## Full-size humanoid robot for force-controlled polishing

**Who needs it, and why**
- Shops that finish metal parts by hand. Their benches, fixtures and aisles are laid out for people, and they can't find enough polishers.
- They want a two-legged, two-armed robot that takes a person's place at the bench as it stands.

**What it must do**
- Carry a 3 kg tool on each arm, its weight centred up to 50 mm beyond the tool face.
- Press with a measured 10 N all day, up to 100 mm beyond the tool face, at full reach with the body upright. Press with 30 N, or lean with arms outstretched, for short spells.
- Reach 450 mm from shoulder to tool face, and move the elbow aside while the tool stays on the work.
- Lean 30° forward and turn 50° either way with the feet still.
- Walk on level floors and stand on one leg.

**Limits**
- Height 1.5 to 1.9 m; no wider than 650 mm with arms down.
- Mass 70 kg at most.
- 48 V supply, never above 60 V.
- Dry indoor air with grinding dust.

**Must fit**
- Tools with an ISO 9409-1-31.5-4-M5 face.
- A hoist or tether on two DIN 580 M8 eye bolts.

**Safety and service**
- Emergency stop on the robot and by remote, to ISO 13849-1 category 3, PL d. The robot must stay standing after a stop.
- One person changes the battery within five minutes, with no body covers off.

**Business**
- 30 robots a year.
- Parts and labour: €90,000 a robot.
- The maker is a small precision machine shop. It has no budget for moulds or dies, only for simple jigs, and two fitters build each robot.

**Design reasoning**

**1. What the work asks of the body**

I take the robot at 60 kg, an arm at 6 kg and a leg at 11.5 kg. These are estimates, to be weighed.

- Wrist, 63 mm from axis to tool face: 29.4 N × 0.113 m + 10 N × 0.163 m = 5.0 N m.
- Shoulder, arm outstretched 537 mm: tool 17.3, arm about 14.7, pressing 6.4; together 38 N m.
- Waist, both arms outstretched: twice that, 77 N m.
- Hip on one leg, without tools: 48.5 kg with its centre about 130 mm from the roll axis, 62 N m.
- Ankle, landing without tools at twice the weight 100 mm ahead of it: 118 N m.

**2. One joint in three sizes**

Force control needs a joint without play. A planetary gearbox with 5 arcmin of it would let the tool wander 0.8 mm at 537 mm. I choose strain-wave gears with frameless motors round a hollow shaft.

The cost aim rules out a special joint for each axis. One size everywhere fails too: large joints in the arms, ankles and neck would add about 19 kg and break the 70 kg limit. Three sizes remain:

| Size | Diameter × length | Rated / peak, N m | Axes |
|---|---|---|---|
| Large | 85 × 79 | 47 / 110 (123 at 160:1) | waist, hips, knees: 11 |
| Medium | 70 × 74 | 28 / 64 | shoulders, elbows, ankles: 12 |
| Small | 52 × 60 | 5.4 / 12 | forearms, wrists, neck: 8 |

The short gear cups can't hold the shoulder's 38 N m or the waist's 77. Shoulder pitch and roll get a cup 12 mm longer (40 / 78), waist roll and pitch one 14 mm longer (85 / 157). The waist's motor sets its rating: 0.74 × 160 × 0.72 = 85 N m. Everything behind the gear stays common except rotor shaft and cable tube.

**3. Thirty-one axes**

Each arm has seven, since with six the elbow can't move while the tool stays put. Legs have six each, the waist three and the neck two. Both long pitch modules of the shoulders lie inside the chest, which keeps the shoulders 536 mm wide.

**4. A wrist whose axes cross**

Two small modules in a row would set the wrist's axes at least 52 mm apart, and the pitch axis would then need 7.0 N m against 5.4. So the pitch module moves 77 mm up the forearm and works the wrist through a 20 mm crank, a link and an equal lever. The yaw module sits on the crossing.

**5. Hips without room for two crossed modules**

With level pitch axes, the two hip modules' caps would face each other 2 mm apart, and nobody could open their cable hatches. I slant the axes 35° down and outward, which opens a wedge between the caps. The price is 53° of straight-ahead flexion; beyond that the knees spread.

A roll module on the hip's centre has a 42.5 mm radius, but the pitch output is only 30 mm away. It would also give just 47 N m. Placed in the thigh, it drives a 22 mm crank, a steel rod and a 30 mm lever. That multiplies its torque by at least 1.36, and I rate the axis at 62 / 157 N m.

**6. Two motors share each ankle**

One medium module peaks at 64 N m, short of 118. Two sit one above the other in the shin, and their rods reach the foot on either side. Moving together they pitch it: 2 × 64 × 46 / 48 = 122.7 N m. Moving against each other they roll it. A steel cross in plain bushes carries the weight.

**7. Milled skeleton, printed skin**

Limbs are pairs of plates and brackets in 7075-T6, with the modules bolted between them on pilots. Castings would need patterns. The covers carry hardly any load and are 26 different nylon shapes; moulds at even €5,000 each would put €4,300 on every robot of the first year. They are printed.

**8. Feeling the force**

A six-axis sensor of 200 N sits behind each tool face, so friction in the joints doesn't blur the 10 N. Each foot has one of 2,000 N for balance.

**9. Battery, cables and dust**

- The 48 V, 14 Ah pack slides out of the right flank on four rails, with a grip in its own cover; the right arm has to be swung clear first. Four captive screws, reached through wells in the back, hold it. A blind-mate dock connects it.
- Outside cables would snag and collect dust. Power and EtherCAT run from joint to joint, through the hollow shafts where they can. Loops carry them past the waist-roll, hip-roll, wrist-pitch and ankle axes, and past the waist to the legs. In legs and waist the bundle is up to 6.5 mm across in a 12.8 mm opening.
- Lip seals, O-rings, slit rubber seals and foam close each module. Filters cover the two fans in the back.
- A chopper is to hold the rail under 56 V when braking fills the battery.
- Stop button and pendant feed a two-channel safety controller. The robot sets both feet down, and half a second later torque and contactors drop and the brakes close. A large joint's brake then holds 1.2 × 100 = 120 N m.

**Making**

- Plates: 7075-T6, milled, mostly in two set-ups. Thickness mostly follows the module's ring (7, 6 or 5 mm), which leaves metal under sunk screw heads.
- Brackets and arm yokes: milled from the solid in three set-ups, so that no joint lies in the corner.
- Trunk frames: 5 mm 7075-T6, cut by laser and tapped in a jig.
- Module housings and caps: aluminium, turned, then drilled and slotted. Rotor shafts: 42CrMo4, turned and ground.
- Rod pins, wrist pins and ball seats: 42CrMo4, turned and ground. Hip rods and ankle crosses: the same steel, milled.
- Covers: PA12, printed and painted, with 2 to 3.5 mm general walls. Visor and chest lens: tinted resin, printed.
- Port seals and soles: natural rubber, cut by laser.
- Power and light boards: FR4, coated on both sides with clear insulating lacquer once their parts are on, with the plugs' contacts masked.
- Bought: gears, motors, brakes, encoders, drivers, bearings, bushes, rod ends, sensors, battery, computer, camera and safety parts.

**Assembly and service**

1. Build each module aside: bearings and stator, rotor group, gear, brake, encoders, driver, cap.
2. Fit the waist roll module and the doweled hip rings to the pelvis's front plate, then close it with the back plate.
3. Build each leg from the thigh down, hang it on the hip pin and fit the rod.
4. Add the waist, trunk base, frames, electrics and battery rails, then neck, head and arms.
5. Press each wrist crank, link and pin together on an anvil before the crank goes on its module. Its gear bearing never feels the press.
6. Lay each cable once both its modules are mounted, through the caps' hatches. Seals and bushes are slit and go on afterwards.
7. Test the stop circuit and zero the joints. Fit the remaining covers (shins, feet and arms get theirs with the limb) and sweep every axis.

**Check against the brief**

| Target | Verdict |
|---|---|
| Height, width | Met: 1.70 m, 536 mm |
| Reach | Met: 537 mm |
| Mass 70 kg | 60 kg estimated; to be weighed |
| 3 kg and 10 N all day | To be tested: wrist 5.0 of 5.4, shoulder 38 of 40, waist 77 of 85 N m. A pack's 672 Wh last under 2 h, at 351 W before the motors; the buyer has to choose between changing packs and leaving the charger plugged in |
| 30 N, leaning reach | To be tested; 30 N is above rated but under peak torque: wrist 8.2 of 12, shoulder 51 of 78, waist 102 of 157 N m. Leaning adds the trunk's weight, still to be worked out |
| Elbow free to move | Met: seven axes |
| Lean, turn | Met: 35°, 60° |
| Walking, one-legged stance | To be tested: hip 62 of 62 N m without tools, no margin; about 70 N m with both tools, so short-time duty. Landing with them would take 2 × 66 × 9.81 × 0.1 = 130 N m at the ankle, over its 122.7; with tools on, the controller must therefore keep the load within 80 mm of the ankle (104 N m, or 119 should the robot weigh its full 70 kg), which shortens the step. Without tools the ankle needs 118 N m at 60 kg and reaches its peak at 62.5 kg; a heavier robot needs the same limit |
| 48 V, under 60 V | Not shown: the chopper takes 25 A × 55.5 V = 1.4 kW, but knees and hip pitch axes braking at peak torque and full speed give up to 2.2 kW before losses. The real peak must be worked out and the chopper sized for it |
| Tool face, eye bolts | Met: four M5 on 31.5 mm, a 20 mm recess and a 5 mm dowel hole; M8 threads 16 mm deep for 13 mm shanks. A tether's jerk on the blocks' four M4 screws is yet to be calculated |
| Stop, PL d; stays standing | To be validated; one computer sets the feet down, so what happens if it fails must be settled first |
| Dust; battery in five minutes | To be tested; the back's lower vents and all vents in the thighs have no filters. The chest is open toward the waist too, so mats there wouldn't keep dust out; its two open boards, for power and light, are lacquered, since metal dust could short them bare (the thighs hold no open board, and their modules are sealed) |
| €90,000; 30 a year | Not costed; shared modules, common left and right pieces and printed covers serve it. Parts need quotes and a build needs timing: one pair of fitters has 52 / 30 = 1.7 weeks for each |
| No moulds or dies | Met |

Weak spots, all still open:

- There are no hard stops, and that need is missed. The controller limits every axis and keeps legs and hands from touching. Should it fail, a knee could bend past straight and the robot fall on someone. Hips, knees and ankles need end stops that halt them from full speed under peak torque; how far these must give to spare the gears, their room and their weight have to be worked out. Stops alone can't keep it upright, so nobody may come within its falling distance until the brakes have closed. The buyer has yet to say whether the shop can manage that.
- Deep squats and standing on one forefoot are short-time duty; the motors' heating has to show for how long.
- Each end of a hip ring has two round dowels, and some pairs of holes may not line up. Those need fitting by hand until one hole of each pair in the pelvis plates becomes a slot.

The model that follows doesn't have the end stops yet. They hold up its release: without them the robot could fall on someone.

design.py (build123d, millimetres) builds the pieces and their assembly, and ends with product, the parts list, where each made piece names the folder of its shop programs. Its other words: bodies: what moves as one, the first standing still; joins: how the copies of a body hold; joints: a tree, each at 0 in the pose drawn; loops: pins that close a linkage; couples: gears, screws, belts and cables; cables: drawn only; order: each copy with the way it comes from, and how far; show: about six seconds of the product at work; yearly: how many are made in a year; spec: the ratings, loads, sizes and flows of such a product; drives: what moves each axis; tools: tool points with their payload; balances: it walks, flies, swims or balances. Part 1 of 6:

FILE: design.py
"""Polishing humanoid: 31 axes on three sizes of one hollow-shaft strain-wave joint, milled frames, printed shells."""

import math
from bisect import bisect
from dataclasses import dataclass, replace
from functools import cache
from itertools import accumulate

from build123d import *


X, Y, Z = Vector(1, 0, 0), Vector(0, 1, 0), Vector(0, 0, 1)
FRONT, BACK = -1, 1

# Metric screws: pitch, clearance hole, head diameter, key, counterbore
PITCH = {2: 0.4, 2.5: 0.45, 3: 0.5, 4: 0.7, 5: 0.8, 6: 1, 8: 1.25}
CLEAR = {2: 2.4, 2.5: 2.9, 3: 3.4, 4: 4.5, 5: 5.5, 6: 6.6}
HEAD = {2: 3.8, 2.5: 4.5, 3: 5.5, 4: 7, 5: 8.5, 6: 10}
KEY = {2: 1.5, 2.5: 2, 3: 2.5, 4: 3, 5: 4, 6: 5, 8: 5}
SINK = {2.5: 5, 3: 6, 4: 7.5, 5: 9}
SUNK = 0.2  # a sunk head lies this far under the face
LEAD = 0.5  # lead-in chamfers
SLIP = 0.04  # a pilot is this much under its bore
BOND = 0.04  # play of a bonded seat
TIGHT = 0.03  # a pressed hub is this much under its seat


@dataclass(frozen=True)
class Module:
    """A joint module. Its output face lies at z = 0 and looks up; its body lies below."""

    name: str
    d: float  # outside
    plate: float  # thickness of the ring that it is bolted into
    gear: float  # lengths of gear, motor housing and cap, and the cap's flange
    motor: float
    cap: float
    flange: float
    cap_d: float
    pilot: float  # mounting: pilot, bolt circle, thread, screws in front, tie screws behind
    pcd: float
    screw: float
    count: int
    ties: int
    boss: float  # output: diameter, depth, bolt circle, thread, spigot, dowel
    hub: float
    out_pcd: float
    out_screw: float
    spigot: float
    dowel: float
    roller: float  # half diagonal of the crossed rollers
    flex: float  # flexspline and the width of its teeth
    teeth: float
    stator: float  # stator, outside and bore
    gap: float
    journal: float  # rotor bearings, bore and outside
    race: float
    tube: float  # cable tube, outside
    brake: float  # brake, height and bolt circle
    brake_pcd: float
    cable: float  # the wires that pass it, as one bundle
    lengths: tuple  # screws: front, tie, tie through a ring, sunk and proud on the output
    ratio: int
    lead_r: float  # the motor's three wires: their place and their diameter
    lead: float
    motor_socket: tuple  # mated with its plug: wide, high and long
    plugs: tuple  # a socket of the chain: the edges of its plugs, across it, and their mated length
    plug_long: float
    reach: tuple  # radii of the mouths of the outer sockets, which face +x and -x, and of the inner one, which faces the bore from +y
    hatch: tuple  # hole in the cap's floor over the bore and the inner socket, and its offset
    variant: str = ""  # with another gear: its name, and what a long cup adds to the flat one's length
    cup: float = 0

    face = property(lambda m: -m.plate - 1)  # mounting face
    gear_end = property(lambda m: m.face - m.gear - m.cup)
    wall = property(lambda m: m.gear_end - m.motor)  # the housing's rear face
    seat = property(lambda m: m.wall - m.flange)  # rear mounting face
    end = property(lambda m: m.wall - m.cap)
    back = property(lambda m: m.wall - CAP_WALL)  # the brake stands here
    rings = property(lambda m: m.back - m.brake)  # the encoder rings begin here
    deck = property(lambda m: m.rings - ENCODER_ROOM - BOARD)  # the driver's rear face
    track = property(lambda m: m.deck + BOARD + READ_GAP)  # the encoder rings' magnetised faces
    port = property(lambda m: (m.deck + m.end + CAP_WALL) / 2)  # height of its sockets
    room = property(lambda m: m.cap_d - 2 * CAP_WALL)
    bore = property(lambda m: m.tube - 2 * TUBE_WALL)
    hollow = property(lambda m: m.tube + 2.25)  # the rotor's bore
    socket_half = property(lambda m: m.plugs[-1][1])
    land = property(lambda m: m.journal + 2)  # seat of magnets and wave generator
    tail = property(lambda m: m.journal - 1)  # seat of brake hub and encoder ring
    ring = property(lambda m: m.d / 2 + (1 if m.d < 80 else 0.5))  # radius of a mounting ring
    disc = property(lambda m: m.out_pcd / 2 + m.out_screw + 2.5)  # radius of an output flange


# The modules' insides. The large driver's plugs are of the 2 mm mixed-layout kind (Datamate Mix-Tek), 5.6 high: two 40 A contacts in one, six 3 A contacts in the other
LARGE = Module("Large", d=85, plate=7, gear=25, motor=24, cap=22, flange=3, cap_d=66, pilot=65, pcd=75, screw=4, count=8, ties=6, boss=59, hub=20, out_pcd=46, out_screw=5, spigot=24, dowel=5,
               roller=3.5, flex=58, teeth=7, stator=68, gap=42, journal=20, race=27, tube=15, brake=7.5, brake_pcd=52, cable=6.5, lengths=(10, 35, 40, 12, 12), ratio=100,
               lead_r=27, lead=2.1, motor_socket=(16, 5.6, 14), plugs=((-10, 1), (2, 10)), plug_long=14, reach=(29, 13), hatch=(40, 10))
MEDIUM = Module("Medium", d=70, plate=6, gear=22, motor=23, cap=22, flange=2.5, cap_d=55, pilot=54, pcd=62, screw=3, count=6, ties=6, boss=48, hub=16, out_pcd=36, out_screw=4, spigot=24, dowel=4,
                roller=3, flex=44, teeth=6, stator=50, gap=30, journal=20, race=27, tube=15, brake=7.5, brake_pcd=45, cable=4, lengths=(8, 30, 40, 10, 16), ratio=160,
                lead_r=22, lead=1.3, motor_socket=(11, 3.2, 8), plugs=((-5, 5),), plug_long=8, reach=(24.5, 13), hatch=(32, 8.5))
SMALL = Module("Small", d=52, plate=5, gear=16, motor=19, cap=19, flange=2, cap_d=40, pilot=38, pcd=46, screw=2.5, count=6, ties=4, boss=33, hub=12, out_pcd=25, out_screw=3, spigot=14, dowel=2,
               roller=2, flex=29, teeth=4.5, stator=38, gap=22, journal=15, race=21, tube=10, brake=6.5, brake_pcd=31, cable=3, lengths=(6, 25, 30, 8, 8), ratio=100,
               lead_r=15.3, lead=1.1, motor_socket=(8, 2.8, 6), plugs=((-3.75, 3.75),), plug_long=6, reach=(17, 10), hatch=(24, 5.5))
LARGE_SLOW = replace(LARGE, variant="Knee", ratio=160)  # also in the hip's roll
LARGE_LONG = replace(LARGE, variant="Waist", ratio=160, cup=14, teeth=10)  # waist roll and pitch, which carry trunk, arms and tools
MEDIUM_LONG = replace(MEDIUM, variant="Shoulder", cup=12, teeth=8)  # shoulder pitch and roll, which carry the outstretched arm
GEAR_PARTS = ("gear case", "gear output", "crossed rollers", "wave generator")
CAP_WALL, TUBE_WALL, BEARING_W, BOARD, ENCODER_ROOM, SPIGOT_H, O_RING = 1.5, 0.5, 4, 1.6, 3.4, 2, 1
STACK_FRONT, STACK_REAR, MID_WALL, WINDING = 4, 6.5, 3.5, 2.7  # the stator's place in its housing
BRAKE_SCREWS, LEAD_ANGLE, PLUG_PLAY = (45, 135, 240), 300, 0.5  # angles, and the room round a plug in its slot
READ_GAP, RING_T, LID_RIM = 0.5, 1.2, 0.6
HUB_SEAT, HUB_HEAD, HUB_WALL, HUB_FLANGE = 4, 2.5, 0.8, 2  # the encoder hub: its lengths on the tube and behind it, its wall, and its flange's height over the tube
HATCH_BEAD = dict(high=0.3, long=0.7, wall=0.6)
TUBE_BUSH = dict(wall=0.6, long=4, collar=0.8, mouth=1.3)
CORDS, CONTACTS, XT60_PITCH = (2.9, 2.9, 3), (-6.5, -2.5, 6), 7.2  # legs and waist: two 12 AWG wires and the signal cord, and their places across a large socket
BORE_SEAL = 10  # its length
FLANGE = {LARGE: 9, MEDIUM: 8, SMALL: 6}  # output flanges with sunk screws
THIN_FLANGE, WAIST_FLANGE = {LARGE: 6, MEDIUM: 8, SMALL: 4}, 8  # and with proud ones

LEAN, ARM_OUT, ARM_TURN, ELBOW_BENT, WRIST_BENT = -5, 26.5, 90, 63, -8

# Skeleton, upright
LEG_X, ANKLE_Z, KNEE_Z, HIP_X, HIP_Z, HIP_SLANT = 88, 70, 480, 110, 920, 35
ROLL_Z, WAIST_Y, WAIST_Z = 1035, -6, 1127
SHOULDER_X, SHOULDER_Y, SHOULDER_Z, UPPER_ARM, FOREARM = 220, 20, 1420, 258, 216
NECK_Y, NECK_Z = 25, 1542

# Pivots of the linkages: pin, thread, bush outside, bush length, collar diameter and thickness, head diameter and height, thread length
PIVOT = dict(pin=10, thread=8, bush=12, long=6, collar=18, lip=1, head=14, high=4, reach=8)
ROD_PIVOT = dict(pin=12, seat=12, tight=0.03, bush=14, long=6, collar=20, lip=1, head=14, high=1.5)  # these two have pins that are pressed into a reamed seat
SMALL_PIVOT = dict(pin=6, seat=5, tight=0.02, bush=8, long=4, collar=10, lip=0.5, head=9, high=2, reach=4.4)
CLIP_GROOVE, CLIP_D, CLIP_T = 10, 20, 1.2  # DIN 6799 - 10
WASHER_D, WASHER_T = 20, 1.5  # the hip's thrust washer
HIP_PIVOT, NUT_WASHER, LOCK_NUT = PIVOT | dict(head=18, reach=13), (8.4, 16, 1.6), (13, 6.8, 9.2)  # ISO 7089 and ISO 7040, M8
DOWEL, DOWEL_LONG = 4, 12  # ISO 2338, half of it in each piece
END_PLAY, PIN_PLAY = 0.1, 0.03
CABLE_HOLE = 12  # the plugs pass it before its slit grommet goes in
GROMMETS = {CABLE_HOLE: 5, LARGE.spigot: 5}  # their lengths

# Shoulder and upper arm, about the shoulder's centre; the arm hangs along -z
SHOULDER_PITCH = Plane((-54, 0, 0), x_dir=-Y, z_dir=X)
SHOULDER_ROLL = Plane((0, 39, 0), x_dir=-X, z_dir=Y)
SHOULDER_ROLL_OUT = Plane(SHOULDER_ROLL.origin, x_dir=-Z, z_dir=Y)
SHOULDER_YOKE, YOKE_HALF, YOKE_LEG, YOKE_RING = 82, 26, 14, 9
BRACKET_NECK, BONE_NECK = 12, 13  # thicknesses between flange and ring
ARM_YAW = Plane((0, 0, MEDIUM.seat - SHOULDER_YOKE), x_dir=Y, z_dir=-Z)
HOOD_SCREWS = [(-39, 13), (-39, -13)]

# Elbow and forearm, about the elbow's centre
ARM_YAW_OUT = Plane((0, 0, UPPER_ARM + ARM_YAW.origin.Z), x_dir=Y, z_dir=-Z)
ELBOW = Plane((0, -38, 0), x_dir=Z, z_dir=-Y)
ELBOW_OUT = Plane(ELBOW.origin, x_dir=-Z, z_dir=-Y)
BONE_HALF, RIB_HALF, STAY_SCREWS, SLEEVE_SCREWS = 18, 5, [(0, 47), (0, 63)], [(-12, 60), (12, 60)]
ELBOW_YOKE, ELBOW_HEAD = 61, 28
FOREARM_ROLL = Plane((0, 0, SMALL.seat - ELBOW_YOKE), x_dir=-Y, z_dir=-Z)

# Wrist, about its centre
FOREARM_ROLL_OUT = Plane((0, 0, FOREARM + FOREARM_ROLL.origin.Z), x_dir=-X, z_dir=-Z)
WRIST_DRIVE = Plane((25, 0, 77), x_dir=Z, z_dir=X)
WRIST_CRANK = Plane(WRIST_DRIVE.origin, x_dir=-Y, z_dir=X)
WRIST_YAW = Plane((0, -27, 0), x_dir=Z, z_dir=-Y)
WRIST_YAW_OUT = Plane(WRIST_YAW.origin, x_dir=-Z, z_dir=-Y)
WRIST_LEVER, CRADLE_HALF, FORK_EYE, BRIDGE = 20, 31, 7, (39, 49)
HAND_HEAD, HAND_FLANGE, HAND_LENGTH, PALM, WRIST_CAP_D = 26, 7, 45, 5, 40
FORK_ARMS, STAY_PAD = [(-1, 13), (-13, -1)], 29  # each arm's edges in y, and the sleeve's pad
FOREARM_FLANGE = 8
FOREARM_STAY_SCREWS = [(y, FOREARM_ROLL_OUT.origin.Z - FOREARM_FLANGE / 2) for y in (-13.5, 13.5)]
SENSOR_D, SENSOR_H, SENSOR_PCD, SENSOR_SPIGOT, TOOL_FLANGE_H = 50, 10, 42, 12, 8
TOOL_SCREWS = [(SENSOR_PCD / 2 * math.cos(math.radians(a + 22.5)), SENSOR_PCD / 2 * math.sin(math.radians(a + 22.5))) for a in range(0, 360, 90)]
TOOL_PCD, TOOL_RECESS = 31.5, 20  # ISO 9409-1-31.5-4-M5

# Neck and head, about the turning axis at the height of the nodding one
NECK_YAW = Plane((0, 0, -76), x_dir=X, z_dir=Z)
NECK_PITCH = Plane((25, -36, 0), x_dir=Y, z_dir=X)  # so far ahead that the chin clears the chest
NECK_PITCH_OUT = Plane(NECK_PITCH.origin, x_dir=Z, z_dir=X)
SHELF_Z, SHELF, SHELF_FRONT, SHELF_BACK = 56, 6, -58, 42
HEAD_SCREWS = [(-18, SHELF_Z + SHELF / 2), (18, SHELF_Z + SHELF / 2), (NECK_PITCH.origin.X + FLANGE[SMALL] / 2, 26)]
CAMERA_SCREWS, MICROPHONE_SCREWS = [(-20, -50), (20, -50)], [(-18, 16), (18, 16)]
CAMERA, CAMERA_EYES, CAMERA_LENS, CAMERA_FIELD = (90, 25, 25), (-29, 0, 29), 9, (90, 60)  # a stereo pair and a colour eye; the angles that the hood leaves each of them

# Trunk, upright, with y = 0 on the waist's axis
WAIST_PITCH = Plane((41, 0, WAIST_Z), x_dir=-Z, z_dir=X)
WAIST_PITCH_OUT = Plane(WAIST_PITCH.origin, x_dir=Z, z_dir=X)
WAIST_YAW = Plane((0, 0, WAIST_Z + 56), x_dir=X, z_dir=-Z)
WAIST_ROLL = Plane((0, -47, ROLL_Z), x_dir=X, z_dir=-Y)
WAIST_ROLL_OUT = Plane(WAIST_ROLL.origin, x_dir=Z, z_dir=-Y)
CHEEK_SCREWS_Z, CHEEK_DOWEL_Z = (1101, WAIST_Z + 6.5), 1117
WAIST_YOKE, WAIST_STEP, WAIST_CAP_D = 14, 1065, 58  # the yoke is thinner below the step, where the band sweeps
BAND_SCREWS_Z, BAND_RIB = (1136, 1151), (40.5, 55, 1130, 1158)
FRAME, FRAME_FRONT, FRAME_BACK, BASE_HALF = 5, -44, 62, 78
BASE_SCREWS_X, SHOULDER_SCREWS_Z, SHOULDER_PLATE = (-68, -45, 45, 68), (1402, 1412, 1433), 8
NECK_PLATE_FRONT, COLLAR_SCREWS_X, CAMERA_CABLE_X = -8, (-45, 45), -31.5
LIFT_Y, LIFT_BLOCK, LIFT_SCREWS, LIFT_SUNK, LIFT_HOLE = 14, (22, 44, 16), (-16, 16), 4.5, 34  # on each shoulder a seat for an eye bolt DIN 580 M8: shank 13, collar 20, ring 36
BATTERY, BATTERY_Z = (170, 100, 104), 1321
BATTERY_FEET, CAPTIVE = 6, dict(seat=8, d=9.5, high=18, floor=4, length=16, well=10.5)  # the pack's four captive screws, and the bore of their wells in the shell
RAIL_WIDE, RAIL_T, RAIL_LIP, RAIL_LIP_H, RAIL_PLAY, RAIL_SCREWS_X, RAIL_END_SCREW, STOP_T = 23, 6, 5.5, 4, 0.5, (-72, 72), 14, 4
DOCK_AT, DOCK, DOCK_NOSE, DOCK_HOLES = (28, 1315), (24, 30, 14), (16, 22, 8), [(0, -20), (0, 20)]  # y and z, on the robot's left
DOOR, DOOR_GAP, GRIP, DOOR_SCREWS = (-41, 64, 1266, 1376), 0.4, (-20, 44, 1299, 1343), [(-6, 1311), (30, 1311)]  # on its right
BATTERY_SCREWS = [(x, BATTERY_Z + z) for x in (-68, 68) for z in (-38, 38)]
COMPUTER, COMPUTER_Z = (100, 30, 92), 1240
COMPUTER_SCREWS = [(x, COMPUTER_Z + z) for x in (-37.5, 37.5) for z in (-37.5, 37.5)]  # VESA 75
POWER_BOARD, POWER_BOARD_Z, SPACER_H = (116, 90), 1321, 6
POWER_BOARD_HOLES = [(x, z) for x in (-53, 53) for z in (-40, 40)]
FAN, FAN_PLACES, FAN_HOLES = 40, [(-56, 1412), (56, 1412)], [(-16, -16), (16, 16)]
FILTER_Y, FILTER_T = 81, 6
CONTACTORS_AT, CHARGE_AT, STOP_AT, FITTING_HOLES = [(8, 1218), (-33, 1218)], (39, 1215), (0, 1412), [(-19, 0), (19, 0)]
SAFETY_AT, CHOPPER_AT, SMALL_UNIT, SMALL_UNIT_HOLES = (62, 1412), (-62, 1412), (44, 36, 14), [(0, -23), (0, 23)]
BUTTON_AT, BUTTON_HOLES, BUTTON_D = (61, 1216), [(0, -14), (0, 14)], 14
JUNCTION_AT, JUNCTION_HOLES = (0, 1352), [(-38, 0), (38, 0)]
CABLE_ROW_Z, CABLE_ROW = 1388, 16
CABLE_HOLES = [*[(s * (SHOULDER_X + SHOULDER_PITCH.origin.X + MEDIUM_LONG.port), SHOULDER_Z) for s in (-1, 1)], *[(k * CABLE_ROW, CABLE_ROW_Z) for k in range(-2, 3)]]
PLUG_H = 5  # the wires enter the power board's terminals at this height
POWER_PLUGS = {  # on the board's edge, seen from behind
    "left leg": (-39, -45), "contactors": (-17, -45), "waist": (3, -45), "computer": (20, -45), "right leg": (39, -45), "battery": (-58, DOCK_AT[1] - POWER_BOARD_Z), "coils": (58, -10), "left arm": (-58, 22), "right arm": (58, 22),
    "left fan": (-44, 45), "neck": (-2 * CABLE_ROW, 45), "safety": (-CABLE_ROW, 45), "junction": (2.5, 45), "light": (CABLE_ROW, 45), "chopper": (2 * CABLE_ROW, 45), "right fan": (44, 45)}

# Pelvis and thigh, the left side
HIP_AXIS = Vector(math.cos(math.radians(HIP_SLANT)), 0, -math.sin(math.radians(HIP_SLANT)))
HIP_UP = HIP_AXIS.cross(Y)
HIP = Vector(HIP_X, 0, HIP_Z)
HIP_REACH, HIP_SEAM, SEAM_GAP = 30, 45, 4  # from the hip's centre to the module's output and to the seam
HIP_IN, HIP_OUT, CROTCH_RELIEF = 15, 35, 14  # the roll's range, and the angle by which the seam opens toward the crotch
HIP_OUT_PITCHED, HIP_RELIEF_Y = 20, 16  # the outward roll that a pitched hip keeps, and where the seam widens for it behind
HIP_PITCH = Plane(HIP - HIP_AXIS * HIP_REACH, x_dir=HIP_UP, z_dir=HIP_AXIS)
PELVIS_HALF, HIP_RING_SCREWS, HIP_RING_DOWELS, HIP_EYE = 45, (-22, -7, 7), (-31, 24), 16
HIP_LEVER, HIP_THROW, HIP_CRANK_TURN = 30, 22, -30  # the crank is the shorter, for the stance on one leg; its pin takes the place of an output screw
ROD_EYE, ROD_WIDE = 12, 17
BRIDGE_X, BRIDGE_Z, BRIDGE_HALF, BRIDGE_T, BRIDGE_SCREWS = 111, 831, 31, 8, (-23, 23)  # the web between the thigh's plates
HIP_DRIVE = Plane((LEG_X, 25, 745), x_dir=Z.rotate(Axis.Y, -25), z_dir=Y)
HIP_CRANK = Plane(HIP_DRIVE.origin, x_dir=X, z_dir=Y)
IMU_Z, IMU_HOLES = 1010, [(-17, 0), (17, 0)]

# Knee and shin, with x = 0 on the leg's axis
HIP_YAW = Plane((0, 0, KNEE_Z + 54), x_dir=-Y, z_dir=-Z)
HIP_YAW_OUT = Plane(HIP_YAW.origin, x_dir=-X, z_dir=-Z)
FEET_X = (41.5, 29)  # feet of the rear and the front thigh plate
KNEE = Plane((35.5, 0, KNEE_Z), x_dir=Z, z_dir=X)
KNEE_OUT = Plane(KNEE.origin, x_dir=-Z, z_dir=X)
GUSSET_X, GUSSET_T, GUSSET_R = 8, 6, 8.5  # where the knee bracket's two gussets begin, their thickness and their root
SHIN_HALF = (MEDIUM.face - MEDIUM.seat) / 2
ANKLE_DRIVES = [Plane((side * (SHIN_HALF - MEDIUM.face), -11, z), x_dir=Z, z_dir=X * side) for side, z in ((-1, 350), (1, 266))]
SPACERS_Z, SPACER_HALF, SPACER_SCREWS_Y, SPACER_T = (416, 220), 20, (-14, 14), 10
ANKLE_CRANK, ANKLE_LEVER, BALL_W, ROD_END, ROD_D, ROD_THREAD = 48, 46, 14, 30, 8, 16
BALL_SEAT = dict(seat=10, tight=0.03, head=13, flats=11, high=2, proud=0.2, pilot=6.02, pilot_long=3, eye=8)  # the hardened seat of a rod end's ball and of its bolt
BALL_BOLT, BALL_BOLT_SHANK = 24, 16.5
ROD_SET, NUT_H, ROD_END_THREAD = 7, 3, 12  # thread left out of each rod end for setting the sole level, and the jam nut on it
CROSS_HALF, CROSS_H, CLEVIS_HALF = 20, 20, SHIN_HALF + MEDIUM.plate + 1 - BALL_W - 2 * BALL_SEAT["proud"]
SOLE, FOOT_PLATE = 5, 8
FOOT_SENSOR_D, FOOT_SENSOR_H, FOOT_SENSOR_PCD, FOOT_SENSOR_SPIGOT, FOOT_SENSOR_HUB = 72, 15, 62, 24, 6
FOOT = [(10, -141, 32), (16, -95, 29), (6, 44, 30)]  # the right half's rounds
CLEVIS_SCREWS = [(x, y) for x in (-10, 10) for y in (-19, 19)]
SHOE_SCREWS = [(-24, -120), (24, -120), (-22, 58), (22, 58)]

# Shells. Rows: height, left and right edge, front and back, fullness (back, front), the seam's y
UPRIGHT = Plane((0, 0, 0), x_dir=Z, z_dir=Y)
WALL, POST_D, POST_BORE, POST_FLOOR = 2.5, 9, 6, 3
VENT, VENT_PITCH, THIGH_VENTS_Z = (36, 3.5), 7, (630, 822)
HEAD_SEAM, VISOR_EDGE = -5, -30
VISOR = [(0, -24, 22), (4, 30, 42), (12, 70, 40), (36, 112, 8)]  # the right half's rounds
CROWN, CROWN_STEP = [(40, 116), (90, 116), (90, 170), (22, 170)], 0.6  # the temples lie lower than the crown, from the visor's corners back to the seam
HEAD_ROWS = [(z, -half, half, front, back, n, HEAD_SEAM) for z, half, front, back, n in (
    (-38, 22, -70, 14, 2.1), (-22, 43, -81, 36, 2.1), (8, 56, -88, 57, 2.1), (48, 65, -92, 72, 2.2), (78, 67, -91, 76, 2.2), (118, 59, -81, 67, 2.2), (143, 43, -62, 48, 2.1), (158, 13, -22, 10, 2))]
COLLAR_D, COLLAR_TOP = 78, 1513
COLLAR_V = [(-24, -8), (0, -46), (24, -8)]  # the neckline, from above
CHEST_SEAM = 14
CHEST_ROWS = [(z, -half, half, front, back, n, CHEST_SEAM) for z, half, front, back, n in (
    (1159, 113, -99, 92, (2.5, 2.1)), (1225, 115, -105, 98, (2.6, 2)), (1285, 121, -111, 103, (2.7, 1.9)), (1335, 137, -112, 106, (2.8, 1.85)), (1380, 158, -108, 106, (2.8, 1.8)),
    (1420, 166, -100, 101, (2.6, 1.8)), (1452, 160, -86, 91, (2.4, 1.9)), (1476, 126, -66, 81, (2.4, 2.2)), (1492, 84, -44, 72, (2.5, 2.5)))]
BREASTBONE = [(-92, 1150), (-99, 1225), (-104, 1300), (-101, 1380), (-92, 1434)]  # the flat strip down the chest: y, z
COLLAR_SLOPE = (-30, 1496)
COLLARBONE = [(44, 1433), (150, 1488), (150, 1500), (44, 1500)]  # like the flanks, what lies over the collarbone's crease is a step lower
FLANK, FLANK_STEP, FLANK_BEND = [(72, 1150), (190, 1150), (190, 1404), (112, 1404), (72, 1345)], 1, 70
ARM_HOLE = 74
LENS, LENS_Z = 58, 1326  # side of the triangle, and its upper edge
CHEST_POSTS, CHEST_TIES = [(81, 1230), (81, 1320), (113, 1388)], [(120, 1463)]
BACK_POSTS = [(74, 1200), (89, 1330), (113, 1388)]
BAND_ROWS = [(z, -half, half, front, back, (2.5, 2.15), CHEST_SEAM) for z, half, front, back in ((1090, 111, -93, 90), (1125, 112, -94, 91), (1156, 113, -95, 92))]
BAND_EDGE, BAND_TIES = [(-100, 1098), (-60, 1103), (-10, 1109), (50, 1105), (100, 1098)], [(81, 1136)]
PELVIS_ROWS = [(z, -half, half, front, back, n, 0) for z, half, front, back, n in (
    (858, 62, -48, 49, 2.6), (874, 92, -68, 68, 2.8), (900, 114, -80, 79, 3.1), (960, 127, -88, 86, 3.3), (1005, 125, -90, 85, 3.1), (1060, 116, -90, 82, 2.6), (1096, 109, -87, 78, 2.4))]
PELVIS_NOTCH, PELVIS_POSTS = (55, 1030, 1056), [(0, 875), (0, 890), (86, 1028)]  # radius and centre of the U, and where its sides end
PELVIS_SIDE = [(141, 850), (108, 1100)]  # the flat on each side: x, z
THIGH_ROWS = [(511, -50, 50, -54, 54, (2.3, 2.8), 0), (530, -51, 51, -55, 56, (2.3, 2.8), 0), (600, -53, 53, -60, 58, (2.4, 2.6), 0), (700, -57, 58, -67, 62, 2.4, 0), (800, -65, 66, -76, 69, (2.5, 2.2), 0),
              (870, -72, 71, -80, 74, (2.75, 2.2), 0), (930, -74, 74, -77, 73, (2.75, 2.2), 0), (970, -70, 65, -68, 67, 2.2, 0), (1000, -54, 50, -50, 49, 2.1, 0), (1016, -22, 30, -26, 22, 2.2, 0)]
THIGH_POSTS, THIGH_BACK_POSTS = [(LEG_X, 799), (114, 947)], [(LEG_X, 690), (LEG_X, 799), (100, 868)]
SHIN_ROWS = [(88, -44, 44, -46, 62, (3.2, 2.8), 0), (150, -46, 46, -48, 60, (3.2, 2.8), 0), (260, -52, 52, -57, 58, 3.4, 0), (360, -53, 53, -57, 58, 3.3, 0), (450, -51, 51, -55, 55, 3, 0), (485, -51, 51, -55, 55, 3, 0), (509, -50, 50, -54, 54, (2.6, 2.8), 0)]
KNEE_BLEND = 2  # the covers' edges at the knee's seam
SHIN_TIES, KNEE_SPLIT, KNEE_RANGE = [(0, 130), (-46.5, 392), (46.5, 392)], 52, 120  # the covers' wedge behind the knee
SHOE_ROWS = [(6, -50, 50, -180, 80, 4, -60), (20, -50, 50, -179, 80, 3.8, -58), (34, -47, 47, -148, 78, 3.4, -40), (46, -44, 44, -96, 74, 3, -12), (57, -41, 41, -56, 66, 3, 4)]
HOOD_ROWS = [(-42, -70, 43, -58, 61, 5, 0), (-20, -70, 48, -59, 62, 5, 0), (10, -70, 48, -59, 62, 5, 0), (34, -70, 42, -58, 60, 4.5, 0), (49, -66, 28, -51, 52, 4, 0), (57, -56, 8, -34, 35, 3.5, 0)]
HOOD_FACE, HOOD_EDGE = [(-54, -50), (-57, 4), (-43.5, 60)], -34
SLEEVE_ROWS = [(z, -half, half, -half - 1, half + 1, n, 0) for z, half, n in ((18, 44, 2.4), (100, 45, 2.4), (158, 44, 2.3), (174, 40, 2.1))]
SLEEVE_ARCH, SLEEVE_FOLD, SLEEVE_FOLD_ANGLE, SLEEVE_TIES = 50, 18, 50, [(-40, 104), (37, 104)]
FOREARM_ROWS = [(12, -40, 44, -38, 37, 3.1, 0), (75, -41, 44, -39, 39, 3.1, 0), (130, -39, 40, -38, 38, 2.5, 0), (148, -36, 36, -36, 36, 2.2, 0)]
FOREARM_ARCH, FOREARM_WALL, FOREARM_TIES, FOREARM_POSTS = 42, 2, [(-33, 122), (33, 122)], [(29.5, 44), (-20.5, 77)]
LIGHT_BOARD, LIGHT_BOARD_HOLES, LIGHT_BOARD_Y, LIGHT_BOARD_Z = (62, 34), [(-26, -6), (26, -6)], -90, 1309
LIGHT_PLUG = (-22, 9)  # on the light board's back
HEAD_TIES, EAR = [(-59, 48), (59, 48), (0, 132)], (12, 74)
THIGH_FACE = [(-52, 505), (-58, 600), (-65, 700), (-74, 800), (-82, 900), (-86, 1020)]  # the flat strips down the limbs' fronts, between two creases: y, z
SHIN_FACE = [(-45, 82), (-48.5, 170), (-55.5, 270), (-55.5, 360), (-54, 450), (-52.5, 515)]
SLEEVE_FACE, FOREARM_FACE = [(-43, 12), (-44, 100), (-42.5, 180)], [(-37, 6), (-37.5, 75), (-36, 154)]


# ---------------------------------------------------------------- Sketches and holes

def at_x(x):
    """Sketch plane (y, z) that looks toward +x."""
    return Plane.YZ.offset(x)


def at_y(y):
    """Sketch plane (x, z) that looks toward the front, -y."""
    return Plane.XZ.offset(-y)


def at_z(z):
    return Plane.XY.offset(z)


def behind(plane):
    """The same plane, seen from the other side, with its x kept."""
    return Plane(plane.origin, x_dir=plane.x_dir, z_dir=-plane.z_dir)


def polar(r, angle):
    return r * math.cos(math.radians(angle)), r * math.sin(math.radians(angle))


def bolt_circle(d, count):
    return [polar(d / 2, (k + 0.5) * 360 / count) for k in range(count)]


def outline(plane, *rounds):
    """A sketch whose edge runs anticlockwise round circles (x, y, radius), as a belt does; a negative radius is a hollow, 0 a corner."""
    normals = [math.degrees(math.atan2(b[1] - a[1], b[0] - a[0]) - math.acos((a[2] - b[2]) / math.dist(a[:2], b[:2]))) for a, b in zip(rounds, rounds[1:] + rounds[:1])]
    on = lambda c, angle: Vector(c[:2]) + Vector(polar(c[2], angle))
    with BuildSketch(plane) as sketch:
        with BuildLine():
            for k, c in enumerate(rounds):
                come, go = normals[k - 1], normals[k]
                turn = (go - come) % 360 - 360 * (c[2] < 0)
                if c[2]:
                    ThreePointArc(on(c, come), on(c, come + turn / 2), on(c, go))
                Line(on(c, go), on(rounds[(k + 1) % len(rounds)], go))
        make_face()
    return sketch.sketch


def leg(plane, r, length, half=0, flat=0):
    """A round head of radius r with a leg along x that tapers to the half width; with flat, it ends in a parallel neck that long."""
    half = half or r
    blends = [(length - flat, side * (half + 7), -7) for side in (-1, 1)] if flat else []
    return outline(plane, (0, 0, r), *blends[:1], (length, -half, 0), (length, half, 0), *blends[1:])


def turned(plane, angle):
    """The plane, turned about its own normal."""
    return Plane(plane.location * Rot(0, 0, angle))


def window(plane, radius, *corners):
    """A polygon with round corners."""
    with BuildSketch(plane) as sketch:
        Polygon(*corners, align=None)
        if radius:
            fillet(sketch.vertices(), radius)
    return sketch.sketch


def rectangle(plane, x0, x1, y0, y1, radius=0):
    return window(plane, radius, (x0, y0), (x1, y0), (x1, y1), (x0, y1))


def circles(plane, d, *points):
    with BuildSketch(plane) as sketch:
        with Locations(*(points or [(0, 0)])):
            Circle(d / 2)
    return sketch.sketch


def half_section(*points):
    """Half a section (diameter, z), to revolve about z."""
    return window(Plane.XZ, 0, *[(d / 2, z) for d, z in points])


def ring_section(inside, outside, z0, z1):
    return half_section((inside, z0), (outside, z0), (outside, z1), (inside, z1))


def both_sides(*rounds):
    """The right half of an outline, from below upward, with its mirror image."""
    return (*rounds, *[(-c[0], *c[1:]) for c in rounds[::-1] if c[0]])


def cut_in(plane, points, *section):
    """Round holes of that half section, from the plane downward."""
    tool = Solid.revolve(half_section((0, section[0][1]), *section, *[(0, section[-1][1])] * bool(section[-1][0])).face(), 360, Axis.Z)
    add([plane.location * Pos(*p) * tool for p in points], mode=Mode.SUBTRACT)


def drill(plane, points, d, depth, lead=0):
    cut_in(plane, points, *([(d + 2 * lead, 0), (d, -lead)] if lead else [(d, 0)]), (d, -depth))


def screw_holes(plane, points, m, depth, sunk=0):
    """Clearance holes, counterbored to the depth sunk."""
    cut_in(plane, points, *[(SINK.get(m), 0), (SINK.get(m), -sunk)] * bool(sunk), (CLEAR[m], -sunk), (CLEAR[m], -depth))


def blind_threads(plane, points, m, depth):
    """Tapped holes with the tap drill's run-out and point."""
    core, drilled = m - PITCH[m], depth + 2 * PITCH[m]
    cut_in(plane, points, (m, 0), (m, -depth), (core, -depth), (core, -drilled), (0, -drilled - 0.3 * core))


def dowel_holes(plane, points):
    """Blind reamed holes for half a dowel."""
    depth = DOWEL_LONG / 2
    cut_in(plane, points, (DOWEL, 0), (DOWEL, -depth), (0, -depth - 0.3 * DOWEL))


def front_mount(m, plane):
    """Pilot bore and sunk screw holes in the ring that a module is bolted to by its gear."""
    drill(behind(plane.offset(m.face)), [(0, 0)], m.pilot, m.plate, LEAD)
    screw_holes(plane.offset(-1), bolt_circle(m.pcd, m.count), m.screw, m.plate, m.screw + SUNK)


def rear_mount(m, plane, thick=0):
    """Bore and tie screw holes in the ring that sits on a module's cap."""
    drill(plane.offset(m.seat), [(0, 0)], m.cap_d, thick or m.plate, LEAD)
    screw_holes(plane.offset(m.seat), bolt_circle(m.pcd, m.ties), m.screw, thick or m.plate)


def dowel_place(m):
    return [polar(m.out_pcd / 2, 120)]


def output_mount(m, plane, thick, sunk=True, slot=0, skip=0):
    """Pilot bore, screw holes but for the first skip, and dowel hole in a flange on a module's output, and a cable slot that long along x."""
    drill(behind(plane), [(0, 0)], m.spigot, thick, LEAD)
    screw_holes(plane.offset(thick), bolt_circle(m.out_pcd, 6)[skip:], m.out_screw, thick, (thick - FLANGE[m] + m.out_screw + SUNK) * sunk)
    drill(plane.offset(thick), dowel_place(m), m.dowel, thick)
    if slot:
        half = m.cable / 2 + 1
        extrude(outline(plane, (0, 0, half), (slot - half, 0, half)), thick, mode=Mode.SUBTRACT)


# ---------------------------------------------------------------- Joint modules: made pieces

def housing_section(m):
    """The stator's bore in front, the rotor's rear bearing in its wall, the cap's spigot behind."""
    shoulder, floor = m.wall + STACK_REAR, m.wall + MID_WALL
    return [(m.stator + 2 * LEAD, m.gear_end), (m.d - 2 * LEAD, m.gear_end), (m.d, m.gear_end - LEAD), (m.d, m.wall + LEAD), (m.d - 2 * LEAD, m.wall),
            (m.room - SLIP, m.wall), (m.room - SLIP, m.back + LEAD), (m.room - SLIP - 2 * LEAD, m.back), (m.race - 2, m.back), (m.race - 2, floor - BEARING_W),
            (m.race, floor - BEARING_W), (m.race, floor - LEAD), (m.race + 2 * LEAD, floor), (m.stator - 2, floor), (m.stator - 2, shoulder), (m.stator, shoulder), (m.stator, m.gear_end - LEAD)]


def lead_slot(m):
    """The slot that the motor's plug passes, turned back onto the x axis: its edges."""
    (wide, high, _), outer = m.motor_socket, m.lead_r + m.lead + 0.2
    return outer - high - 2 * PLUG_PLAY, outer, -wide / 2 - PLUG_PLAY, wide / 2 + PLUG_PLAY


def housing(m):
    """Its wall has a slot for the motor's plug."""
    floor = m.wall + MID_WALL
    with BuildPart() as part:
        revolve(half_section(*housing_section(m)), Axis.Z)
        screw_holes(at_z(m.gear_end), bolt_circle(m.pcd, m.ties), m.screw, m.motor)
        drill(at_z(floor), [polar(m.brake_pcd / 2, a) for a in BRAKE_SCREWS], 2, floor - m.back)
        extrude(rectangle(turned(at_z(m.back), LEAD_ANGLE), *lead_slot(m), 1.5), floor - m.back, mode=Mode.SUBTRACT)
    return part.part


def cap_section(m):
    """A flange with the O-ring's recess, and a cup over brake, encoders and driver."""
    groove, squeezed, floor = m.room + 2.8 * O_RING, m.wall - 0.8 * O_RING, m.end + CAP_WALL
    return [(groove, m.wall), (m.d - LEAD, m.wall), (m.d, m.wall - LEAD / 2), (m.d, m.seat + LEAD / 2), (m.d - LEAD, m.seat), (m.cap_d - SLIP, m.seat), (m.cap_d - SLIP, m.end + 1),
            (m.cap_d - SLIP - 2, m.end), (0, m.end), (0, floor), (m.room, floor), (m.room, squeezed), (groove, squeezed)]


def cap(m):
    """Rear cap, with a notch for each of the two outer sockets, and a hatch that lays the inner one and the bore open."""
    (hatch, offset), half = m.hatch, m.socket_half + PLUG_PLAY
    with BuildPart() as part:
        revolve(half_section(*cap_section(m)), Axis.Z)
        screw_holes(at_z(m.wall), bolt_circle(m.pcd, m.ties), m.screw, m.flange)
        drill(at_z(m.end + CAP_WALL), [(0, offset)], hatch, CAP_WALL)
        for side in (0, 180):
            extrude(rectangle(turned(at_z(m.end), side), m.reach[0] - PLUG_PLAY, m.d / 2, -half, half, 2), m.deck - m.end, mode=Mode.SUBTRACT)
    return part.part


def rotor_section(m):
    """Hollow shaft: front journal, wave generator seat, collar, magnet seat, rear journal, tail for brake hub and encoder ring."""
    tip, floor, tail_end, bore, edge = -m.hub + BEARING_W, m.wall + MID_WALL, m.rings - 1.4, m.hollow, 0.3
    return [(bore, tip), (m.journal - 2 * edge, tip), (m.journal, tip - edge), (m.journal, -m.hub), (m.land - 2 * edge, -m.hub), (m.land, -m.hub - edge), (m.land, m.gear_end + 1),
            (m.land + 3, m.gear_end + 1), (m.land + 3, m.gear_end - STACK_FRONT), (m.land, m.gear_end - STACK_FRONT), (m.land, floor + edge), (m.land - 2 * edge, floor), (m.journal, floor),
            (m.journal, m.back), (m.tail, m.back), (m.tail, tail_end + edge), (m.tail - 2 * edge, tail_end), (bore, tail_end)]


def rotor_shaft(m):
    with BuildPart() as part:
        revolve(half_section(*rotor_section(m)), Axis.Z)
    return part.part


def port_rubber(m, *wires):
    """Shuts a notch of the cap, squeezed by a tenth and held by peelable silicone; with a hole and a slit for each wire (place, diameter), it goes over them behind the plug. Its origin lies on the socket's mouth."""
    half, thick, slit = 1.1 * (m.socket_half + PLUG_PLAY), m.room / 2 + 0.5 - m.reach[0], 0.4
    with BuildPart() as part:
        extrude(rectangle(Plane.XY, -half, half, m.end - m.port, m.deck - m.port), thick)
        for x, d in wires:
            extrude(circles(Plane.XY, d, (x, 0)), thick, mode=Mode.SUBTRACT)
            extrude(rectangle(Plane.XY, x - slit / 2, x + slit / 2, 0, m.cable), thick, mode=Mode.SUBTRACT)
    return part.part


def tube_ends(m):
    return m.track + RING_T, -2


def cable_tube(m):
    """Carries the output's angle to the rear encoder and keeps the cable off the rotor. It stops in the gear's output, and its length sets the encoder's gap."""
    rear, front = tube_ends(m)
    with BuildPart() as part:
        revolve(ring_section(m.bore, m.tube, rear, front), Axis.Z)
    return part.part


def hub_section(m):
    """A sleeve that stops on the tube's end, at z = 0, and a flange that the encoder ring is bonded against and that runs in the driver's guide ring."""
    seat, sleeve, flange, edge = m.tube + BOND, m.tube + 2 * HUB_WALL, m.tube + 2 * HUB_FLANGE, 0.2
    return [(seat + 2 * edge, HUB_SEAT), (sleeve - 2 * edge, HUB_SEAT), (sleeve, HUB_SEAT - edge), (sleeve, -RING_T), (flange, -RING_T), (flange, -HUB_HEAD), (m.bore, -HUB_HEAD), (m.bore, 0), (seat, 0), (seat, HUB_SEAT - edge)]


def encoder_hub(m):
    with BuildPart() as part:
        revolve(half_section(*hub_section(m)), Axis.Z)
    return part.part


def make_large_housing():
    return housing(LARGE)


def make_medium_housing():
    return housing(MEDIUM)


def make_small_housing():
    return housing(SMALL)


def make_large_cap():
    return cap(LARGE)


def make_medium_cap():
    return cap(MEDIUM)


def make_small_cap():
    return cap(SMALL)


def make_large_rotor_shaft():
    return rotor_shaft(LARGE)


def make_medium_rotor_shaft():
    return rotor_shaft(MEDIUM)


def make_small_rotor_shaft():
    return rotor_shaft(SMALL)


def make_waist_rotor_shaft():
    return rotor_shaft(LARGE_LONG)


def make_shoulder_rotor_shaft():
    return rotor_shaft(MEDIUM_LONG)


def make_large_cable_tube():
    return cable_tube(LARGE)


def make_medium_cable_tube():
    return cable_tube(MEDIUM)


def make_small_cable_tube():
    return cable_tube(SMALL)


def make_waist_cable_tube():
    return cable_tube(LARGE_LONG)


def make_shoulder_cable_tube():
    return cable_tube(MEDIUM_LONG)


def make_encoder_hub():
    """For the large and the medium module."""
    return encoder_hub(LARGE)


def make_small_encoder_hub():
    return encoder_hub(SMALL)


def make_large_port_seal():
    return port_rubber(LARGE, *zip(CONTACTS, CORDS))


def make_sensor_port_seal():
    """For a large socket that has only its signal plug."""
    return port_rubber(LARGE, (CONTACTS[-1], CORDS[-1]))


def make_medium_port_seal():
    return port_rubber(MEDIUM, (0, MEDIUM.cable))


def make_small_port_seal():
    return port_rubber(SMALL, (0, SMALL.cable))


def make_large_port_blank():
    return port_rubber(LARGE)


def make_medium_port_blank():
    return port_rubber(MEDIUM)


def make_small_port_blank():
    return port_rubber(SMALL)


# ---------------------------------------------------------------- Joint modules: bought parts

def race_way(m):
    """Diameter and height of the crossed rollers' middle."""
    return m.boss + 0.5, (m.face - m.hub) / 2


def make_gear_case(m):
    """Outer ring of the output bearing, and circular spline."""
    (d, z), k = race_way(m), m.roller
    with BuildPart() as part:
        revolve(half_section(
            (m.pilot - 2, m.face + 2), (m.pilot - SLIP - 0.6, m.face + 2), (m.pilot - SLIP, m.face + 1.7), (m.pilot - SLIP, m.face), (m.d - 1, m.face), (m.d, m.face - LEAD), (m.d, m.gear_end + LEAD), (m.d - 1, m.gear_end),
            (m.stator - SLIP, m.gear_end), (m.stator - SLIP, m.gear_end - 1), (m.stator - 3, m.gear_end - 1), (m.stator - 3, m.gear_end + 0.5), (m.flex + 0.1, m.gear_end + 0.5), (m.flex + 0.1, m.gear_end + 1 + m.teeth),
            (m.boss + 1, m.gear_end + 1 + m.teeth), (m.boss + 1, z - k + 0.25), (d + 2 * k, z), (m.boss + 1, z + k - 0.25), (m.boss + 1, m.face - 0.5), (m.pilot - 2, m.face - 0.5)), Axis.Z)
        for start, way, depth, points in gear_threads(m):
            drill(Plane((0, 0, start), x_dir=X, z_dir=Z * -way), points, m.screw, depth)
    return part.part


def gear_threads(m):
    """The gear case's tapped holes: face, direction, depth, places."""
    return [(m.face, -1, 2.4 * m.screw, bolt_circle(m.pcd, m.count)), (m.gear_end, 1, m.gear / 2, bolt_circle(m.pcd, m.ties))]


def output_depth(m):
    return m.lengths[3] - 1


def make_gear_output(m):
    """Inner ring of the output bearing with its spigot and dowel, and the flexspline's cup."""
    (d, z), k, cup, floor = race_way(m), m.roller + 0.04, m.flex - 1.2, -m.hub + BEARING_W + 0.3  # the rotor's front bearing is bonded in short of its shoulder
    with BuildPart() as part:
        revolve(half_section(
            (m.bore + 2, SPIGOT_H), (m.spigot - SLIP - 0.6, SPIGOT_H), (m.spigot - SLIP, SPIGOT_H - 0.3), (m.spigot - SLIP, 0), (m.boss - 1, 0), (m.boss, -LEAD), (m.boss, z + k - 0.25), (d - 2 * k, z), (m.boss, z - k + 0.25),
            (m.boss, -m.hub), (m.flex, -m.hub), (m.flex, m.gear_end + 1), (cup, m.gear_end + 1), (cup, -m.hub), (m.race, -m.hub), (m.race, floor), (m.race - 2, floor), (m.race - 2, floor + 0.5),
            (m.tube + BOND, floor + 0.5), (m.tube + BOND, tube_ends(m)[1]), (m.bore, tube_ends(m)[1]), (m.bore, SPIGOT_H - 1)), Axis.Z)
        drill(Plane.XY, bolt_circle(m.out_pcd, 6), m.out_screw, output_depth(m))
        extrude(circles(Plane.XY, m.dowel - SLIP, *dowel_place(m)), 3)
    return part.part


def make_crossed_rollers(m):
    (d, z), k = race_way(m), m.roller
    with BuildPart() as part:
        revolve(half_section((d - 2 * k, z), (d, z - k), (d + 2 * k, z), (d, z + k)), Axis.Z)
    return part.part


def make_wave_generator(m):
    """Cam and flexible ball bearing."""
    z0, z1, d = m.gear_end + 1, m.gear_end + 1 + m.teeth, m.flex - 1.3
    with BuildPart() as part:
        revolve(half_section((m.land - TIGHT, z0), (d, z0), (d, z1), (d - 2, z1), (d - 2, z1 - 1), (d - 6, z1 - 1), (d - 6, z1), (m.land - TIGHT, z1)), Axis.Z)
    return part.part


def make_lip_seal(m):
    """0.2 over its seat."""
    with BuildPart() as part:
        revolve(half_section((m.pilot - 1.8, m.face - 0.5), (m.pilot - 1.8, m.face + 2), (m.boss + 1.5, m.face + 2), (m.boss, m.face + 0.8), (m.boss, m.face + 0.3), (m.boss + 1.5, m.face - 0.5)), Axis.Z)
    return part.part


def make_input_seal(m):
    """Keeps the gear's grease from motor, brake and encoders; 0.2 over its seat in the gear case, its lip on the rotor's collar."""
    z0, z1, seat, shaft = m.gear_end - 1, m.gear_end + 0.5, m.stator - 2.8, m.land + 3
    with BuildPart() as part:
        revolve(half_section((seat, z0), (seat, z1), (shaft + 1.5, z1), (shaft, z1 - 0.5), (shaft, z0 + 0.5), (shaft + 1.5, z0)), Axis.Z)
    return part.part


def make_stator(m):
    front, rear = m.gear_end - STACK_FRONT, m.wall + STACK_REAR
    with BuildPart() as part:
        revolve(ring_section(m.gap, m.stator - BOND, rear, front), Axis.Z)
        revolve(ring_section(m.gap + 2.5, m.stator - 3.5, rear - WINDING, front + WINDING), Axis.Z)
    return part.part


def make_magnet_ring(m):
    with BuildPart() as part:
        revolve(ring_section(m.land + BOND, m.gap - 0.8, m.wall + STACK_REAR, m.gear_end - STACK_FRONT), Axis.Z)
    return part.part


def make_bearing_inner(m):
    with BuildPart() as part:
        revolve(ring_section(m.journal, m.journal + 2.4, 0, BEARING_W), Axis.Z)
    return part.part


def make_bearing_outer(m):
    """Outer ring, with balls and seals."""
    with BuildPart() as part:
        revolve(ring_section(m.race - 2.4, m.race - BOND / 2, 0, BEARING_W), Axis.Z)
        revolve(ring_section(m.journal + 2.46, m.race - 2.4, 0.3, BEARING_W - 0.3), Axis.Z)
    return part.part


def brake_pins(m):
    return [(m.brake_pcd / 2, y) for y in (-1.25, 1.25)]

def make_brake(m):
    """Coil, armature and pressure plate, with three posts that carry the driver, the coil's two contact pins, and a notch into which the motor's wires are laid from the side."""
    posts, disc, inside, notch = [polar(m.brake_pcd / 2, a) for a in BRAKE_SCREWS], m.brake_pcd - 4.5, m.tail + 4, m.lead + 0.2
    with BuildPart() as part:
        revolve(half_section((inside, m.back), (m.room - 1, m.back), (m.room - 1, m.rings), (inside, m.rings), (inside, m.rings + 1.2), (disc, m.rings + 1.2), (disc, m.rings + 2.6), (inside, m.rings + 2.6)), Axis.Z)
        extrude(circles(at_z(m.rings), 4.4, *posts), -ENCODER_ROOM)
        extrude(circles(at_z(m.rings), 1, *brake_pins(m)), -ENCODER_ROOM - BOARD)
        extrude(outline(turned(at_z(m.rings), LEAD_ANGLE), (m.lead_r, 0, notch), (m.d / 2, 0, notch)), m.brake, mode=Mode.SUBTRACT)
        screw_holes(at_z(m.back), posts, 2, m.brake + ENCODER_ROOM)
    return part.part


def make_brake_disc(m):
    with BuildPart() as part:
        revolve(ring_section(m.tail - TIGHT, m.tail + 3, m.rings - 0.2, m.back), Axis.Z)
        revolve(ring_section(m.tail + 3, m.brake_pcd - 5.5, m.rings + 1.3, m.rings + 2.5), Axis.Z)
    return part.part


def make_motor_encoder_ring(m):
    d = m.brake_pcd - 6
    with BuildPart() as part:
        revolve(half_section((m.tail + BOND, m.rings - 0.2), (d, m.rings - 0.2), (d, m.track), (d - 5, m.track), (d - 5, m.rings - 1.4), (m.tail + BOND, m.rings - 1.4)), Axis.Z)
    return part.part


def make_output_encoder_ring(m):
    with BuildPart() as part:
        revolve(ring_section(m.tube + 2 * HUB_WALL + BOND, m.brake_pcd - 12, m.track, m.track + RING_T), Axis.Z)
    return part.part


def motor_socket(m):
    """Its edges on the driver's rear face; its mouth looks along +x."""
    (wide, _, long), inner = m.motor_socket, -m.tube / 2 - 4
    return -0.75 * long, 0.25 * long, inner - wide, inner


def make_driver(m):
    """Ring-shaped servo driver, with a notch for the motor's wires and a PTFE ring in its bore that centres the encoder hub. In front: both encoders' read heads and the brake's contacts.
    Behind, on its open face: the motor's and the chain's keyed sockets with their plugs, and two aluminium blocks with gap pads that lead the bridge transistors' heat into the cap's floor."""
    deck, front, high, (outer, inner), notch = at_z(m.deck), at_z(m.deck + BOARD), m.deck - m.end - CAP_WALL, m.reach, m.lead + 1.4
    with BuildPart() as part:
        for side in (1, -1):
            extrude(rectangle(deck, *sorted((side * (m.tube / 2 + 4), side * m.d / 2)), -0.7 * m.lead_r, -m.socket_half - 0.8), -high)
        extrude(circles(deck, m.room - 2), -high, mode=Mode.INTERSECT)
        revolve(ring_section(m.tube + 2 * HUB_FLANGE + SLIP, m.room - 1, m.deck, m.deck + BOARD), Axis.Z)
        screw_holes(front, [polar(m.brake_pcd / 2, a) for a in BRAKE_SCREWS], 2, BOARD)
        drill(front, brake_pins(m), 1, BOARD)
        extrude(outline(turned(deck, LEAD_ANGLE), (m.lead_r, 0, notch), (m.d / 2, 0, notch)), BOARD, mode=Mode.SUBTRACT)
        extrude(rectangle(deck, *motor_socket(m)), -m.motor_socket[1])
        for angle, near in ((0, outer - m.plug_long), (180, outer - m.plug_long), (90, inner)):
            for edges in m.plugs:
                extrude(rectangle(turned(deck, angle), near, near + m.plug_long, *edges), HATCH_BEAD["long"] + 0.2 - high)
    return part.part


def make_tube_bush(m):
    """Slit nylon bush with a rounded mouth, on which the wires turn into the tube; its collar lies under z = 0. It goes in after their plugs."""
    b, inside = TUBE_BUSH, m.bore - 2 * TUBE_BUSH["wall"]
    with BuildPart() as part:
        with BuildSketch(Plane.XZ) as sketch:
            Polygon((inside / 2, -b["collar"]), (m.bore / 2 + 2, -b["collar"]), (m.bore / 2 + 2, 0), (m.bore / 2 + TIGHT / 2, 0), (m.bore / 2 + TIGHT / 2, b["long"]), (inside / 2, b["long"]), align=None)
            fillet(sketch.vertices().group_by(Axis.Y)[0].sort_by(Axis.X)[0], b["mouth"])
        revolve(axis=Axis.Z)
    return part.part


def make_bore_seal(m):
    """Slit, with a PTFE lining: it keeps grinding dust out of the hollow shaft, and lets the wires turn in it."""
    with BuildPart() as part:
        revolve(ring_section(m.cable + 0.6, m.bore, -BORE_SEAL / 2, BORE_SEAL / 2), Axis.Z)
    return part.part


def make_bore_blank(m):
    with BuildPart() as part:
        extrude(circles(Plane.XY, m.bore), BORE_SEAL / 2, both=True)
    return part.part


def make_hatch_plug(m):
    """Its skirt has a bead that snaps behind the cap's floor; it is prised out to lay or change a cable."""
    d, floor, b = m.hatch[0], m.end + CAP_WALL, HATCH_BEAD
    with BuildPart() as part:
        revolve(half_section((0, m.end - LID_RIM), (d + 3, m.end - LID_RIM), (d + 3, m.end), (d, m.end), (d, floor), (d + 2 * b["high"], floor), (d - b["wall"] / 2, floor + b["long"]),
                             (d - 2 * b["wall"], floor + b["long"]), (d - 2 * b["wall"], m.end), (0, m.end)), Axis.Z)
    return part.part


def make_o_ring(m):
    with BuildPart() as part:
        Torus((m.room + O_RING) / 2, O_RING / 2)
    return part.part


# ---------------------------------------------------------------- Standard parts

def make_screw(m, length):
    """ISO 4762 socket cap screw."""
    with BuildPart() as part:
        revolve(half_section((0, -length), (0.76 * m, -length), (m, 0.12 * m - length), (m, 0), (HEAD[m], 0), (HEAD[m], m), (0, m)), Axis.Z)
        with BuildSketch(at_z(m)):
            RegularPolygon(KEY[m] / 2, 6, major_radius=False)
        extrude(amount=-0.55 * m, mode=Mode.SUBTRACT)
    return part.part


def make_jam_nut():
    """ISO 4035 thin nut M6."""
    with BuildPart() as part:
        with BuildSketch():
            RegularPolygon(5, 6, major_radius=False)
            Circle(3, mode=Mode.SUBTRACT)
        extrude(amount=NUT_H)
    return part.part


def make_lock_nut():
    """ISO 7040 nut M8 with a nylon insert."""
    flats, steel, high = LOCK_NUT
    with BuildPart() as part:
        with BuildSketch():
            RegularPolygon(flats / 2, 6, major_radius=False)
        extrude(amount=steel)
        revolve(half_section((0, steel), (flats - 0.8, steel), (flats - 2.6, high), (0, high)), Axis.Z)
        drill(at_z(high), [(0, 0)], PIVOT["thread"], high)
    return part.part


def make_nut_washer():
    with BuildPart() as part:
        revolve(ring_section(*NUT_WASHER[:2], 0, NUT_WASHER[2]), Axis.Z)
    return part.part


def make_insert():
    """Brass heat-set insert M3 x 4."""
    with BuildPart() as part:
        revolve(ring_section(3, 4, -4, 0), Axis.Z)
    return part.part


def make_bush(p):
    """Flanged plain bearing; its collar lies under z = 0, and leaves half of the end play."""
    with BuildPart() as part:
        revolve(half_section((p["pin"], face := END_PLAY / 2 - p["lip"]), (p["collar"], face), (p["collar"], 0), (p["bush"] + TIGHT, 0), (p["bush"] + TIGHT, p["long"]), (p["pin"], p["long"])), Axis.Z)
    return part.part


def make_grommet(hole):
    """Slit rubber grommet; its collar lies over z = 0. Its lip snaps behind a plate; in a pilot bore it has none, and is bonded."""
    end = -GROMMETS[hole]
    lip = [(hole - 2, end)] if hole == LARGE.spigot else [(hole - 2, end - 1), (hole - 0.5, end - 1), (hole + 1, end)]
    with BuildPart() as part:
        revolve(half_section((hole - 2, 0), *lip, (hole - BOND, end), (hole - BOND, 0), (hole + 1.5, 0), (hole + 1.5, 1), (hole, 1)), Axis.Z)
    return part.part
